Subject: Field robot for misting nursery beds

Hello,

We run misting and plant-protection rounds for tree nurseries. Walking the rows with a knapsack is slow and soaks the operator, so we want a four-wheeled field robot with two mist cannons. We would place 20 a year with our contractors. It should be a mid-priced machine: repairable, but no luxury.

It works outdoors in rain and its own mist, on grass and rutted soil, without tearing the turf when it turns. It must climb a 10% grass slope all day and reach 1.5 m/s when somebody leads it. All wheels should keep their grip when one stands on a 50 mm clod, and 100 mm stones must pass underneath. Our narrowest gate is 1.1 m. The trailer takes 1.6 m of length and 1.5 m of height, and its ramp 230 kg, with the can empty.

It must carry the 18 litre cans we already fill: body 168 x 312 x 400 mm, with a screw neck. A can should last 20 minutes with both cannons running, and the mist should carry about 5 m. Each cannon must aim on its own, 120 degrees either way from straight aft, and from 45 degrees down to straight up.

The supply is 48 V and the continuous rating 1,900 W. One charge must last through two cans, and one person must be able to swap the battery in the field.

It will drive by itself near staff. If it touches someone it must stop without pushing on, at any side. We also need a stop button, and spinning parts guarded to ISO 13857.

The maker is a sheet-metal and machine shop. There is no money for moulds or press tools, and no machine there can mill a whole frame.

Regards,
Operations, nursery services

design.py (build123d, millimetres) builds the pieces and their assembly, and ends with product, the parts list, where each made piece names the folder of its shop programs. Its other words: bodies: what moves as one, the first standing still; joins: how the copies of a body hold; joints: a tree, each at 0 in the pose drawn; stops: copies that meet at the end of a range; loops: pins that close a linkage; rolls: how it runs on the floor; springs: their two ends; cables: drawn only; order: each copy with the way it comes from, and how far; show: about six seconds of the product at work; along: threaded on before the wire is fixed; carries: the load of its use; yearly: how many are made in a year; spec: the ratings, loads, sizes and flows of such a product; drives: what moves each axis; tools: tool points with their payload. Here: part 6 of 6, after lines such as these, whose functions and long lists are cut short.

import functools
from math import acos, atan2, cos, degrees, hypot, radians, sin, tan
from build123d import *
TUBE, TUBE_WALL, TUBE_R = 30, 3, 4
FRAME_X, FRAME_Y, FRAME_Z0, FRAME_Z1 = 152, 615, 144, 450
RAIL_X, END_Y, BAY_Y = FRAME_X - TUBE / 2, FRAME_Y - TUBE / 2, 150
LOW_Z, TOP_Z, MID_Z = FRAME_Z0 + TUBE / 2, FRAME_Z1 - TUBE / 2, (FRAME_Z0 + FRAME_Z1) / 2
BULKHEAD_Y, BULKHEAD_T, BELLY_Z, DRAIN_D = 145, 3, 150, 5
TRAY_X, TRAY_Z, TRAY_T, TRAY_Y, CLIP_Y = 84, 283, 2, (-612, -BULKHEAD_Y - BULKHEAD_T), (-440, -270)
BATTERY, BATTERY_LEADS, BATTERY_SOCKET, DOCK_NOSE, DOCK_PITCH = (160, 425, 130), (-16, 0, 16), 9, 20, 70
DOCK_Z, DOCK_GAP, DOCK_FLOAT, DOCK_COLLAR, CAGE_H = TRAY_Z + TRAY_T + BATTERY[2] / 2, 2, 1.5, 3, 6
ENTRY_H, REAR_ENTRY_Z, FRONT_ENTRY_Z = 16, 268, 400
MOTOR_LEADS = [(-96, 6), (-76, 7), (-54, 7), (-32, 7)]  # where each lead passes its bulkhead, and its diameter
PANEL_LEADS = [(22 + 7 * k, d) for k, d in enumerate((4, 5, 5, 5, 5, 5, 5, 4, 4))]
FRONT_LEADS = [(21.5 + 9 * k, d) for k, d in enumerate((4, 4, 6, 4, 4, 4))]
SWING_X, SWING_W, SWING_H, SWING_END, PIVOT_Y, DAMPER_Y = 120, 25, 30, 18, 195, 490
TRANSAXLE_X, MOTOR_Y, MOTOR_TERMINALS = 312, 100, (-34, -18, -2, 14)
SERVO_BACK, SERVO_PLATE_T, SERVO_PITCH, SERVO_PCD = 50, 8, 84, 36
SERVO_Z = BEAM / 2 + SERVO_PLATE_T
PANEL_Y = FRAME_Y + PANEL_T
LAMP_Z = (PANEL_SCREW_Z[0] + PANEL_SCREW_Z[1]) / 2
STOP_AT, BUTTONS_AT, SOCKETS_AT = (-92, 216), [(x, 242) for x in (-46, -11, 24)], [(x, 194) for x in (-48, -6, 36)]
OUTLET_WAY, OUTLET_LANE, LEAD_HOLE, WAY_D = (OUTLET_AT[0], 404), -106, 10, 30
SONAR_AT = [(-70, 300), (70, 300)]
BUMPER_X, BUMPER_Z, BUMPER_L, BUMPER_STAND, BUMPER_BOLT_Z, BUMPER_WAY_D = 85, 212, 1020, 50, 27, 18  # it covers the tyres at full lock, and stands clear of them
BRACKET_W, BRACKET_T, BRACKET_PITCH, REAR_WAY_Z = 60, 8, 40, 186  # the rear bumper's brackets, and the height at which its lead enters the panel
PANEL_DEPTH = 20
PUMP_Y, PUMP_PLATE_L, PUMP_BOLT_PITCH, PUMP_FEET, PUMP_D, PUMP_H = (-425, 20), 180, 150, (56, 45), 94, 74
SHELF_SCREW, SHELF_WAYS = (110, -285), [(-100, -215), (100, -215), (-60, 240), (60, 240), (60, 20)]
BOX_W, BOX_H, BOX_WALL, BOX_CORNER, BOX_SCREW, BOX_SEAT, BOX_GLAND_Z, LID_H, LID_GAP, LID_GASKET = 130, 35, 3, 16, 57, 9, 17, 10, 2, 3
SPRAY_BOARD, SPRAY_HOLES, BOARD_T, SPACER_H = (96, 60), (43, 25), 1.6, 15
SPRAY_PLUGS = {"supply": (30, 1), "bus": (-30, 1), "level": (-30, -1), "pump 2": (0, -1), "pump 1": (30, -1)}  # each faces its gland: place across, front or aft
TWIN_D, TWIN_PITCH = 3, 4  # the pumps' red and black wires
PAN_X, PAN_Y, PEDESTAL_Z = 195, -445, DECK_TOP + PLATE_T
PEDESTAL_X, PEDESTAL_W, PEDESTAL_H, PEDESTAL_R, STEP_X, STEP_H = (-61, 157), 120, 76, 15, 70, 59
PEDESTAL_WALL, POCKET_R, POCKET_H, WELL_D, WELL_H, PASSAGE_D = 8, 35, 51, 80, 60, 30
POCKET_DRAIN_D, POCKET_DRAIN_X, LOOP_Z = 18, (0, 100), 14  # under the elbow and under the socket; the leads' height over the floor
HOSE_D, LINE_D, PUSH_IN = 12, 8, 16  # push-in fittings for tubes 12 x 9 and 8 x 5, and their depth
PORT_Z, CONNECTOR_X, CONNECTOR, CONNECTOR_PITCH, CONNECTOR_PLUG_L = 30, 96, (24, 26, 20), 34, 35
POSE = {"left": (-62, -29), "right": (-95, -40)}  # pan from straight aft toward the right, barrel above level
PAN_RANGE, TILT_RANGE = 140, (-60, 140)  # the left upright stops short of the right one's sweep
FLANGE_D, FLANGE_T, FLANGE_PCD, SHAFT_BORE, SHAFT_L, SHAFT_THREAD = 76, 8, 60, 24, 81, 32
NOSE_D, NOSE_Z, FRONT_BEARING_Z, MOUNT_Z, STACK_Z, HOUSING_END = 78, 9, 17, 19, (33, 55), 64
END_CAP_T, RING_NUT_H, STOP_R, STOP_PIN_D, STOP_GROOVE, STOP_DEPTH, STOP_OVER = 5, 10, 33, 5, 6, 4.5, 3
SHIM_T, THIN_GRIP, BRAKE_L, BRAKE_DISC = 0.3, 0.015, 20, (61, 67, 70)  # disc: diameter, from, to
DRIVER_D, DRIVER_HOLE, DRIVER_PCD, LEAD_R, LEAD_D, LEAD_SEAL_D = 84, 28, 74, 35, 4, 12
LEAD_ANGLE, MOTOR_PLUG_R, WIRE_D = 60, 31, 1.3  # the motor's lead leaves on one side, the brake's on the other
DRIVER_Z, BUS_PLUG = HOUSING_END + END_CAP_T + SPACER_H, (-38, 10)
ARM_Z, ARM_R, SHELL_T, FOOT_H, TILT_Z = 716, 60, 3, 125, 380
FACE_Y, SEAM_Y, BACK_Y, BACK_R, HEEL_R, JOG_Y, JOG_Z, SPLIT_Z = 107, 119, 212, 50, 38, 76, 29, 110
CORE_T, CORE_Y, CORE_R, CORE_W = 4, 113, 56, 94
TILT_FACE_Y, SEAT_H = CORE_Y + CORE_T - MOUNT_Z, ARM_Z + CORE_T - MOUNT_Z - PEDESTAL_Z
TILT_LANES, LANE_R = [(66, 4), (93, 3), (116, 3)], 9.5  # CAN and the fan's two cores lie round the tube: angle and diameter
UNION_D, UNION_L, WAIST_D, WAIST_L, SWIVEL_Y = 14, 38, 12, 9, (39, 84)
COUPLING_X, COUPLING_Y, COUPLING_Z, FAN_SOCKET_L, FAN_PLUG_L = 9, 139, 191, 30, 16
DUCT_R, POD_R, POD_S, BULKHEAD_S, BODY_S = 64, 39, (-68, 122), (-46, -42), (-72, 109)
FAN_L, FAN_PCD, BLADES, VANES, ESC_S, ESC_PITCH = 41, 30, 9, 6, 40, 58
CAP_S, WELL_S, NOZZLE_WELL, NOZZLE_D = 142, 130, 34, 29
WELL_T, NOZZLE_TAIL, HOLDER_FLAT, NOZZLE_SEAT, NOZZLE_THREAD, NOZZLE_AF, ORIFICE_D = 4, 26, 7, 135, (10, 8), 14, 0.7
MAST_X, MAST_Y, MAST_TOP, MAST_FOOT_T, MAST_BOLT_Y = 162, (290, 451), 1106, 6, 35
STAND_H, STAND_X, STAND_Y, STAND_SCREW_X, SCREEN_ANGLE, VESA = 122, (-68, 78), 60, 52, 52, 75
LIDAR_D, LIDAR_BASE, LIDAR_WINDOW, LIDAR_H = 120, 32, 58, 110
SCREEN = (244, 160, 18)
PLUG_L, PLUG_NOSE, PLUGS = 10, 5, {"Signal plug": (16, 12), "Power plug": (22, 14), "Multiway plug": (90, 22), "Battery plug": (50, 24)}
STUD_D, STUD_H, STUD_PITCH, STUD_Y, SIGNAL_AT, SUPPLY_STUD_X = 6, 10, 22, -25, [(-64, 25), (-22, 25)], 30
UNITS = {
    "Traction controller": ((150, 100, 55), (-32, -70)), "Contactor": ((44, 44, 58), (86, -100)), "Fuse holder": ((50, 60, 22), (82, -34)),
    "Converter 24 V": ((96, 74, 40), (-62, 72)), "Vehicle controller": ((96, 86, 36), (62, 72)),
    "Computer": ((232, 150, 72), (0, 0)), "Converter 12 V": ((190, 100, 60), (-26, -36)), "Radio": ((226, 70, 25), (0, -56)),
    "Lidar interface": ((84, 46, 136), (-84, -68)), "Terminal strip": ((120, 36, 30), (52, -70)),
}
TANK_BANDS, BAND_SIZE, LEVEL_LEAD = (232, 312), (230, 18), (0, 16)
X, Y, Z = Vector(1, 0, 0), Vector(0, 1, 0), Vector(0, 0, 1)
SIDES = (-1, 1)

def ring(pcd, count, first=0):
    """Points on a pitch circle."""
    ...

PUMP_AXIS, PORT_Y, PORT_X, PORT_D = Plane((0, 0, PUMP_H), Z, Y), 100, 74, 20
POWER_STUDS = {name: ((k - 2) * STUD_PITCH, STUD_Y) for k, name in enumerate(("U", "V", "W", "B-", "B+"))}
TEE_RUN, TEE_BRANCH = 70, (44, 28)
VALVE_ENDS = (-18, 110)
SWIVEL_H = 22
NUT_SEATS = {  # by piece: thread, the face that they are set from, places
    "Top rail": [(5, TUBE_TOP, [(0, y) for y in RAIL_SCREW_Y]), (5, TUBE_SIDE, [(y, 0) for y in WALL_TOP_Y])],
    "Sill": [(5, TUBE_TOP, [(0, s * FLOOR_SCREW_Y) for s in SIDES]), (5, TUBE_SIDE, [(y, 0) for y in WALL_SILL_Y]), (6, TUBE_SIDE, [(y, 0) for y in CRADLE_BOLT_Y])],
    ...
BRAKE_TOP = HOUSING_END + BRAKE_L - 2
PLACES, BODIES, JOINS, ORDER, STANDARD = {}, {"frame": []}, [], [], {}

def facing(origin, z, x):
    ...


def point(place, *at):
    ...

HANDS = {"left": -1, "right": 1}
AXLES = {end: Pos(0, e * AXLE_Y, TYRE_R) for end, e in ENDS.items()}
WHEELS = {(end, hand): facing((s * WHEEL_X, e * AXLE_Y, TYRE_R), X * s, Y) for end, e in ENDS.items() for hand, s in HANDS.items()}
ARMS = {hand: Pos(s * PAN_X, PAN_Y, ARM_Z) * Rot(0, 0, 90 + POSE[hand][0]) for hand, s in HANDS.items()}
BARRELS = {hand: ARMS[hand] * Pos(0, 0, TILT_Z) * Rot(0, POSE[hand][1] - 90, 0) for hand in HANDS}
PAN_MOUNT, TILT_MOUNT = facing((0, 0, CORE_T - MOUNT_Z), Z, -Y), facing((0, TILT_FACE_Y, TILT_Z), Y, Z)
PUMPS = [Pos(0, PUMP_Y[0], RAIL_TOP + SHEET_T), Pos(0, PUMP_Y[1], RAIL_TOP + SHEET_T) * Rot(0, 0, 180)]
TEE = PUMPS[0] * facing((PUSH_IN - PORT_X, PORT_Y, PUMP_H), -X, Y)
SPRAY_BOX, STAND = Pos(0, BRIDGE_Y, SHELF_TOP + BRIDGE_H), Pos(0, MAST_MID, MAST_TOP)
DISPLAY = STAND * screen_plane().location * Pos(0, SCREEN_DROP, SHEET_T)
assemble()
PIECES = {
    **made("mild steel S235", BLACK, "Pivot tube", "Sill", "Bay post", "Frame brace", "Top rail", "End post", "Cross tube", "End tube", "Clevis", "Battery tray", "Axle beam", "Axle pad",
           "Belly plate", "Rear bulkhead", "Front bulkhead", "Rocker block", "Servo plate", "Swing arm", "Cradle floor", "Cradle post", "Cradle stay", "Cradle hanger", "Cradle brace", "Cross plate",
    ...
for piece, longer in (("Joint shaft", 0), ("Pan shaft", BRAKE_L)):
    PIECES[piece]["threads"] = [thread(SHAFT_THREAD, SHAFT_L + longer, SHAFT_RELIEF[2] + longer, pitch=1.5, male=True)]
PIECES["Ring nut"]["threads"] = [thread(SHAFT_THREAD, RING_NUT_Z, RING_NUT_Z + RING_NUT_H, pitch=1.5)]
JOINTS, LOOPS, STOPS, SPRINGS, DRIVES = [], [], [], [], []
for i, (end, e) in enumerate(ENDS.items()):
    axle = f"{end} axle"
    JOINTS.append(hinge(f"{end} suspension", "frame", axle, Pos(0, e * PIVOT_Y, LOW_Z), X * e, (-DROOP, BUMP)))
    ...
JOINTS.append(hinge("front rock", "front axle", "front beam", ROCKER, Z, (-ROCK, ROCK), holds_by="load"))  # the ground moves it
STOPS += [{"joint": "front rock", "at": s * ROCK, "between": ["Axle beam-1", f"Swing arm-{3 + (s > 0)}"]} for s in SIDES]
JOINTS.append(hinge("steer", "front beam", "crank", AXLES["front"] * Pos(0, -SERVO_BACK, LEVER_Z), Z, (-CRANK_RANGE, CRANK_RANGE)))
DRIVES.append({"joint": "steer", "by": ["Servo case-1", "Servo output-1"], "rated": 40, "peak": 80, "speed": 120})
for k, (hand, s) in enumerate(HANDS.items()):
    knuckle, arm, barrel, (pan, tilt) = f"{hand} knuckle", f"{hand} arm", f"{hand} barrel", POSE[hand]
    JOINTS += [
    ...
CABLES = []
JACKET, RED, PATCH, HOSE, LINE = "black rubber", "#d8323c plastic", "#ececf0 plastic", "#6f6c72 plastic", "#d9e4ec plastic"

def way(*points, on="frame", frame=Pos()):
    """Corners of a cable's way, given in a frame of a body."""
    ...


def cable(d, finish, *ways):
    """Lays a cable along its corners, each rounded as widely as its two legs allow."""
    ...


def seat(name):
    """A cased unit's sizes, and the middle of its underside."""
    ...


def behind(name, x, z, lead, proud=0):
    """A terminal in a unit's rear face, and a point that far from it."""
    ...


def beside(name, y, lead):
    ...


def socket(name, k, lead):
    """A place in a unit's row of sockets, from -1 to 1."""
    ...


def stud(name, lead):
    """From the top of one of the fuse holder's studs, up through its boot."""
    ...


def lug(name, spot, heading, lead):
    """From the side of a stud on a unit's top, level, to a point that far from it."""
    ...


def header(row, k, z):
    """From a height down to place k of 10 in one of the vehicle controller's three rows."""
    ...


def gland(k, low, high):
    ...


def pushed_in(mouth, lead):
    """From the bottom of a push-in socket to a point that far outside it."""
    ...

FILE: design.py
def wire_power():
    traction, plug = "Traction controller", PLUG_L - BULKHEAD_Y
    (minus, thin, plus), top = BATTERY_LEADS, seat(traction)[1] + Z * (UNITS[traction][0][2] + STUD_H)
    (_, w, h), at = seat("Vehicle controller")
    supply = {s: way(*[at + Vector(s * (SUPPLY_STUD_X + x), -(w + STUD_H) / 2, h / 2) for x in (38, STUD_D / 2)]) for s in SIDES}
    switched = (UNITS["Contactor"][0][0] / 4, 0)
    cable(8, RED, way((plus, plug, DOCK_Z), (plus, -95, DOCK_Z)), stud("battery", 130)[::-1])
    cable(8, RED, stud("main", 32), lug("Contactor", (-switched[0], 0), Y, 12)[::-1])
    cable(8, RED, lug("Contactor", switched, -Y, 33), lug(traction, POWER_STUDS["B+"], -Y, 38)[::-1])
    cable(8, JACKET, way((minus, plug, DOCK_Z), (minus, -95, DOCK_Z), top + Vector(*POWER_STUDS["B-"])))
    cable(7, RED, lug("Contactor", switched, X, 33), supply[1])
    cable(7, JACKET, lug(traction, POWER_STUDS["B-"], Y, 100), supply[-1])
    cable(7, JACKET, way((thin, plug, DOCK_Z), (thin, -60, DOCK_Z)), header(1, 3, DOCK_Z - 20))
    cable(5, RED, stud("branch", 34), header(0, 8, 251))
    cable(4, JACKET, way((108, -88, 215), (142, -88, 215), (142, 10, 255)), header(0, 9, 255))
    sensors, control = (top + Vector(x, y, 4 + PLUG_L - STUD_H) for x, y in SIGNAL_AT)
    cable(5, JACKET, way(control, (control.X, control.Y, 285)), header(1, 2, 285))
    cable(7, JACKET, socket("Converter 24 V", 1, 28), way((-30, -7, 262)), header(1, 1, 262))
    cable(5, JACKET, socket("Converter 24 V", -1, 28), way((-94, -7, 250)), header(1, 0, 250))
    for start, (lane, d), x in zip([sensors] + [top + Vector(*POWER_STUDS[phase]) for phase in "UVW"], MOTOR_LEADS, MOTOR_TERMINALS):
        cable(d, JACKET, way(start, (start.X, start.Y, REAR_ENTRY_Z), (lane, -BULKHEAD_Y, REAR_ENTRY_Z), (lane, -175, REAR_ENTRY_Z)),
              way((x, MOTOR_Y + 88, 0), (x, MOTOR_Y + 58, 0), on="rear axle", frame=AXLES["rear"]))
    cable(6, JACKET, way((0, 0, -PANEL_DEPTH), (0, 0, -PANEL_DEPTH - 12), frame=PLACES["Outlet"][0]),
          way((-FRAME_X + 12, *OUTLET_WAY), (OUTLET_LANE, *OUTLET_WAY), *[(OUTLET_LANE, y, OUTLET_WAY[1]) for y in (TRAY_Y[1] - 2, -60)]), header(1, 4, OUTLET_WAY[1]))


def wire_panels():
    """The rear panel's leads lie side by side under the battery tray; those of stop button and front bumper end on the contactor, and the rear bumper's on the stop button.
    The front panel's are clamped under the dampers' cross tube, and pass over the steering; the servo's hangs in a loop that takes the axle's travel."""
    inner, under, coil = PANEL_Y - PANEL_DEPTH, TRAY_Z - 6, seat("Contactor")[1] + Z * UNITS["Contactor"][0][2]
    lamp = lambda s, e: way(*[(s * RAIL_X, e * y, LAMP_Z) for y in (PANEL_Y, FRAME_Y - 25, 555)])
    fitting = lambda x, z, lead: way((x, -inner, z), (x, lead - inner, z))
    rear = [lamp(-1, -1), *[fitting(x, z, 24) for x, z in sorted(BUTTONS_AT + SOCKETS_AT)], lamp(1, -1), fitting(*STOP_AT, 14) + way((60, -565, under))]
    for k, (start, (lane, d)) in enumerate(zip(rear, PANEL_LEADS)):
        end = way((lane, -20, REAR_ENTRY_Z)) + header(0, k, REAR_ENTRY_Z) if start is not rear[-1] else way((coil.X, coil.Y - 8, REAR_ENTRY_Z), coil - Y * 8)
        cable(d, JACKET, start, way((lane, -505, under), (lane, -215, under), (lane, -175, REAR_ENTRY_Z), (lane, 4 - BULKHEAD_Y, REAR_ENTRY_Z)), end)
    cable(4, JACKET, way(*[(-BUMPER_X, -PANEL_Y - y, LOW_Z) for y in (BUMPER_STAND + TUBE + 6, BUMPER_STAND - 4, 34)], *[(-BUMPER_X, -PANEL_Y - y, REAR_WAY_Z) for y in (16, 4, -46)],
                         *[(STOP_AT[0] - 5, y - inner, STOP_AT[1] + 5) for y in (26, 0)]))
    sonar = lambda x, z: way((x, inner, z), (x, 570, z))
    servo = way((0, -38, 114), (0, -70, 114), on="front beam", frame=AXLES["front"] * Pos(0, -SERVO_BACK, SERVO_Z)) + way((25, 230, 290))
    front = [lamp(-1, 1), sonar(*SONAR_AT[0]), servo, sonar(*SONAR_AT[1]), lamp(1, 1), way(*[(BUMPER_X, y, BUMPER_Z) for y in (PANEL_Y + BUMPER_STAND + TUBE + 6, FRAME_Y - 5, 545)])]
    for k, (start, (lane, d)) in enumerate(zip(front, FRONT_LEADS)):
        clamped = [] if start is servo else way(*[(lane, y, FRAME_Z1 - TUBE - 6) for y in (start[-1][1].Y, DAMPER_Y - TUBE / 2)])
        end = header(2, k, 300) if start is not front[-1] else way((lane, 106, 330), (lane, 20, 330), (116, -20, 300), (coil.X + 14, coil.Y + 16, 300), coil + Vector(14, 16))
        cable(d, JACKET, start, clamped, way(*[(lane, y, FRONT_ENTRY_Z) for y in (185, BULKHEAD_Y - 4, 120)]), end)


def wire_cannon(k, hand, s):
    """The tube lies on both axes, and turns in the elbow and in the rotary union. Beside it the two leads take the pan's twist over 450, from their loops in the pedestal.
    At the tilt, CAN and the fan's two cores, made for torsion, are laid straight at mid-range; they hang in loops, and take 100 degrees each way over 540."""
    arm, barrel = {"on": f"{hand} arm", "frame": ARMS[hand]}, {"on": f"{hand} barrel", "frame": BARRELS[hand]}
    base, connector = Pos(s * PAN_X, PAN_Y, PEDESTAL_Z), -s * CONNECTOR_X
    mouth, x, beside_tube, board = -BUS_PLUG[0], BUS_PLUG[1], 8, CORE_T - MOUNT_Z + DRIVER_Z + BRAKE_L
    pan_z, tilt_y, rear, crown = board + 5.5, TILT_FACE_Y + DRIVER_Z + 5.5, BACK_Y - SHELL_T - 5.5, FOOT_H - SHELL_T - 5.5

    def loop(lane):
        """From the socket round the pedestal's pocket, and up the pan shaft."""
        low = (base.inverse() * ARMS[hand] * Pos(2.2 * lane, 0, 0)).position
        side = -1 if low.Y > 0 else 1
        return (way(*[(connector, side * 3.5, z) for z in (POCKET_H, LOOP_Z)], (connector * 0.62, side * 45, LOOP_Z), (low.X, side * 46, LOOP_Z), (low.X, low.Y, LOOP_Z), frame=base)
                + way((lane, 0, CORE_T - MOUNT_Z - 6), (lane, 0, board - 1), (lane, 0, crown), **arm))

    def to_clip(side, end):
        """Through the core's window, and up into a coupling."""
        return way(*[(side * COUPLING_X, COUPLING_Y, z) for z in (106, 138, COUPLING_Z + end)], **arm)

    def to_pod(n, lane, depth):
        """Up the back of the upright, through the tilt shaft and the bore seal, to the fan's controller."""
        angle = TILT_LANES[n][0]
        (u, v), (up, across) = ring(2 * LANE_R, 1, angle)[0], ring(2 * LANE_R - 2, 1, angle + sum(TILT_RANGE) / 2 - 10)[0]
        return (way((lane, rear - 2, 135), (lane, rear - 2, TILT_Z + up), *[(across, TILT_FACE_Y + y, TILT_Z + up) for y in (SHAFT_L + 1, SHAFT_L - 9)], **arm)
                + way(*[(u, y, -v) for y in (TILT_FACE_Y + 6, SWIVEL_Y[0] - 8, depth)], (u, depth, ESC_S), **barrel))

    cable(8, JACKET, header(1, 6 + 2 * k, 370)[::-1], gland(k, 370, 520), way((*SHELF_WAYS[k], 570), (*SHELF_WAYS[k], PEDESTAL_Z + STEP_H + CONNECTOR[2] / 2)),
          way((0, 0, CONNECTOR_PLUG_L), frame=PLACES["Cannon plug"][k]))
    cable(5, JACKET, loop(-beside_tube), way((-15, 102, crown), (-15, 102, 81), (-x, 67, 81), (-x, 52, pan_z), (-x, mouth, pan_z), **arm))
    cable(5, JACKET, way((x, mouth, pan_z), (x, 55, pan_z), (15.5, 95, pan_z), (15.5, 132, pan_z), (-15, tilt_y - 6, pan_z), (-15, tilt_y, 145), (-15, tilt_y, 285), (-x, tilt_y, 315), (-x, tilt_y, TILT_Z - mouth), **arm))
    cable(6.5, JACKET, loop(beside_tube), to_clip(1, -FAN_SOCKET_L / 2))
    cable(TILT_LANES[0][1], JACKET, way((x, tilt_y, TILT_Z - mouth), (x, tilt_y, 318), (15, 175, 280), (15, 175, 135), **arm), to_pod(0, 15, -1))
    for n, finish, lane in ((1, RED, COUPLING_X + 1.7), (2, JACKET, COUPLING_X - 1.7)):
        cable(TILT_LANES[n][1], finish, way((lane, COUPLING_Y, COUPLING_Z + FAN_SOCKET_L / 2 + FAN_PLUG_L), (lane, COUPLING_Y, 285), (lane, 168, 285), (lane, 168, 135), **arm), to_pod(n, lane, -12))
    cable(LINE_D, LINE, way((0, 0, PEDESTAL_Z + PORT_Z + SWIVEL_H - PUSH_IN - ARM_Z), (0, 0, board - 1), (0, 0, crown), **arm), to_clip(-1, PUSH_IN - UNION_L / 2))
    cable(LINE_D, LINE, way(*[(-COUPLING_X, COUPLING_Y, COUPLING_Z + z) for z in (UNION_L / 2 - PUSH_IN, UNION_L / 2 + 1, 55)], (0, rear, 312),
                            *[(0, y, TILT_Z) for y in (rear, 170, SWIVEL_Y[1] - PUSH_IN)], **arm))
    cable(LINE_D, LINE, way(*[(0, y, 0) for y in (SWIVEL_Y[0] + PUSH_IN, SWIVEL_Y[0] + 1, 14.5)], (0, 14.5, ESC_S + 18), *[(0, 0, WELL_S - NOZZLE_TAIL + z) for z in (-12, -1, PUSH_IN)], **barrel))
    cable(4, JACKET, way((12, -13, ESC_S), (12, -13, 30), (0, -29.5, -10), (0, -29.5, BULKHEAD_S[0] + 1), (0, -26, BULKHEAD_S[0] - 7), **barrel))
    motor, brake = (LEAD_ANGLE, MOTOR_PLUG_R, (-5, 0, 5)), (-LEAD_ANGLE, LEAD_R, (-1.25, 1.25))
    for mount, start, longer, lead in ((PAN_MOUNT, STACK_Z[1] + 6, BRAKE_L, motor), (PAN_MOUNT, BRAKE_TOP, BRAKE_L, brake), (TILT_MOUNT, STACK_Z[1] + 6, 0, motor)):
        wire_joint(arm["on"], ARMS[hand] * mount * Pos(0, 0, longer), start - longer, *lead)


def wire_joint(body, case, start, angle, plug_r, pins):
    """A lead's sleeve ends above its seal. Its wires loop round the board's rim to a socket on top, with slack for the plug to be pulled."""
    at = {"on": body, "frame": case * Rot(0, 0, angle)}
    sleeve_end, top = HOUSING_END + END_CAP_T + 3, DRIVER_Z + BOARD_T
    cable(LEAD_D, JACKET, way((LEAD_R, 0, start), (LEAD_R, 0, sleeve_end), **at))
    for n, pin in enumerate(pins):
        aside, rim = (n - (len(pins) - 1) / 2) * WIRE_D, ring(DRIVER_D + 6, 1, 16 + 4 * n)[0]
        cable(WIRE_D, JACKET if n else RED, way((LEAD_R - 0.7 * aside, 0.7 * aside, sleeve_end), (LEAD_R - 0.7 * aside, 0.7 * aside, sleeve_end + 6), (*rim, sleeve_end + 6), (*rim, top + 8),
                                                (plug_r, pin, top + 18), (plug_r, pin, top + 7), **at))

def wire_pumps():
    def plug(name, lead, aside=0):
        """From that far outside the box, through a gland, into the plug at the board's edge."""
        (x, side), wall = SPRAY_PLUGS[name], BOX_W / 2
        return way(*[(x + aside, side * y, BOX_GLAND_Z) for y in (wall + lead, wall + 26, wall - 10)], (x + aside, side * (SPRAY_BOARD[1] / 2 - 6), BOX_SEAT + BOARD_T + 4), frame=SPRAY_BOX)

    cable(6, JACKET, header(1, 7, 388)[::-1], gland(4, 388, 520), way((52, 240, 570), (52, 240, 660)), plug("supply", 52))
    cable(5, JACKET, header(2, 7, 410)[::-1], gland(3, 410, 520), way((-52, 240, 570), (-52, 240, 660)), plug("bus", 52))
    for k, pump in enumerate(PUMPS):
        x, y = SHELF_WAYS[4]
        if k == 0:
            cable(11, JACKET, way((30, -81, PUMP_H - 22), (30, -122, PUMP_H - 22), frame=pump),
                  way((228, -535, 497), (228, -330, 497), (128, -215, 510), (125, -30, 520), (x + 3, y - 4, 545), (x + 3, y - 4, 610), (x + 3, y - 4, 700)))
            for finish, dx in ((RED, -TWIN_PITCH / 2), (JACKET, TWIN_PITCH / 2)):
                cable(TWIN_D, finish, way((x + 3 + dx, y - 4, 700), (x + 3 + dx, y - 4, 712)), plug("pump 1", 52, dx))
        else:
            for finish, dx in ((RED, 0), (JACKET, TWIN_PITCH)):
                cable(TWIN_D, finish, way((26 + dx, -81, PUMP_H - 22), (26 + dx, dx - 109, PUMP_H - 22), frame=pump), way((-100, 129 - dx, 540 + dx), (dx - 168, 40 - dx, 570 + dx), (dx - 168, 15 - dx, 650),
                      (-60, 10 - dx, 690 + dx)), plug("pump 2", 52 + dx, dx - TWIN_PITCH / 2))
    cable(5, JACKET, way((*LEVEL_LEAD, 19), (*LEVEL_LEAD, 100), frame=PLACES["Canister cap"][0]), way((-170, -30, 705)), plug("level", 62))
    port = lambda k, s, lead: pushed_in(PUMPS[k] * facing((s * PORT_X, PORT_Y, PUMP_H), X * s, Y), lead)
    valve = lambda k: pushed_in(PLACES["Check valve"][k] * Pos(0, 0, VALVE_ENDS[1]), 105)[::-1]
    cable(HOSE_D, HOSE, pushed_in(PLACES["Canister cap"][0] * Pos(0, 0, 14 + PUSH_IN), 45), way((-215, -110, 600), (-195, -230, 545)), pushed_in(TEE * Pos(0, 0, TEE_RUN), 60)[::-1])
    cable(HOSE_D, HOSE, pushed_in(TEE * facing((TEE_BRANCH[1], 0, TEE_BRANCH[0]), X, Y), 62), way((140, -170, 585)), port(1, -1, 65)[::-1])
    cable(HOSE_D, HOSE, port(1, 1, 115), valve(0))
    cable(HOSE_D, HOSE, port(0, 1, 75), way((185, -165, 560)), valve(1))


def wire_mast():
    back, left = MAST_Y[0] - 15, -MAST_X - 15
    strip, converter, box, radio = "Terminal strip", "Converter 12 V", "Lidar interface", "Radio"
    cable(6, JACKET, header(2, 9, 330)[::-1], gland(5, 400, 520), way((68, 240, 570), (68, 240, 690)), behind(converter, 50, 18, 42)[::-1])
    cable(5, JACKET, header(2, 6, 365)[::-1], way((45, 100, 365)), gland(2, 365, 520), way((-67, 240, 570), (-67, 240, 630)), socket("Computer", -0.95, 41.5)[::-1])
    for finish, dx in ((RED, 0), (JACKET, 6)):
        cable(4, finish, behind(converter, 70 + dx, 18, 30), way((72 + dx, back - 22, 865)), behind(strip, 20 + dx, 15, 28)[::-1])
        cable(4, finish, behind(strip, 38 + dx, 15, 40), way((112 + dx, back - 30, 850), (112 + dx, back - 30, 720)), socket("Computer", 0.96 + dx / 77, 40)[::-1])
    cable(4, RED, behind(strip, -10, 15, 26), behind(radio, 36, 13, 22, 3)[::-1])
    cable(5, JACKET, behind(strip, -40, 15, 26), behind(box, 10, 42, 22, 3)[::-1])
    cable(6, JACKET, way((0, -LIDAR_D / 2 - 12, LIDAR_BASE / 2), (10, -LIDAR_D / 2 - 62, LIDAR_BASE / 2), frame=STAND * Pos(0, 0, STAND_H)), way((34, back - 42, 1070), (-20, back - 52, 995)),
          behind(box, 0, 65, 40, 3)[::-1])
    cable(9, JACKET, behind(box, 8, 100, 36, 3), way((36, back - 36, 995), (98, back - 50, 900), (12, back - 46, 770)), socket("Computer", 0, 58)[::-1])
    cable(6, JACKET, way(*[(SCREEN[0] / 2 - 22, SCREEN[1] / 2 + v, 8) for v in (0, 34)], frame=DISPLAY),
          way((left - 8, 470, 980), (left - 12, 385, 880), (left - 20, 565, 760), (left - 20, 545, 580), (left - 20, 400, 575)), beside("Computer", 10, 80)[::-1])
    for y, dz in ((-30, 0), (40, 22)):
        cable(6, PATCH, beside(radio, 20 - dz / 2, 92 + dz / 2),
              way((left - 30 - dz / 2, 300, 680 + dz), (left - 38, 470, 650 + dz), (left - 34, 585 - dz, 760), (left - 44, 560 - 3 * dz, 850 - dz), (left - 50, 400 + y, 790)), beside("Computer", y, 100)[::-1])


wire_power()
wire_panels()
for k, (hand, s) in enumerate(HANDS.items()):
    wire_cannon(k, hand, s)
wire_pumps()
wire_mast()


def spraying(turns, left, right):
    move = {}
    for hand, aim in zip(HANDS, (left, right)):
        move |= {f"{hand} pan": aim[0] - POSE[hand][0], f"{hand} tilt": aim[1] - POSE[hand][1], f"{hand} fan": 360 * turns}
    return move


product = {
    "name": "Four-wheeled field robot with two mist cannons",
    "yearly": 20,
    "pieces": PIECES,
    "bodies": BODIES,
    "joins": JOINS,
    "joints": JOINTS,
    "loops": LOOPS,
    "stops": STOPS,
    "springs": SPRINGS,
    "drives": DRIVES,
    "rolls": {"along": [0, 1, 0], "wheels": [[f"rear {hand} drive" if end == "rear" else f"front {hand} spin", f"Tyre-{k + 1}"] for k, (end, hand) in enumerate(WHEELS)]},
    "tools": [{"on": f"Nozzle-{k + 1}", "at": point(BARRELS[hand], 0, 0, CAP_S), "payload_kg": 0} for k, hand in enumerate(HANDS)],
    "cables": CABLES,
    "order": ORDER,
    "show": [
        {"move": {"roll": 250, **spraying(2, (-90, 20), (0, 60))}, "seconds": 1.5},
        {"move": {"roll": 600, "steer": 25, **spraying(5, (-30, 100), (90, 15))}, "seconds": 1.6},
        {"move": {"roll": 350, "steer": -25, **spraying(8, (-125, 5), (50, -15))}, "seconds": 1.6},
        {"move": {"roll": 0, "steer": 0, **spraying(10, POSE["left"], POSE["right"])}, "seconds": 1.5},
    ],
    "carries": [{"on": ["Cradle floor-1"], "newtons": 200}],
    "spec": {"grams": 190000, "volts": 48, "watts": 1900},
}
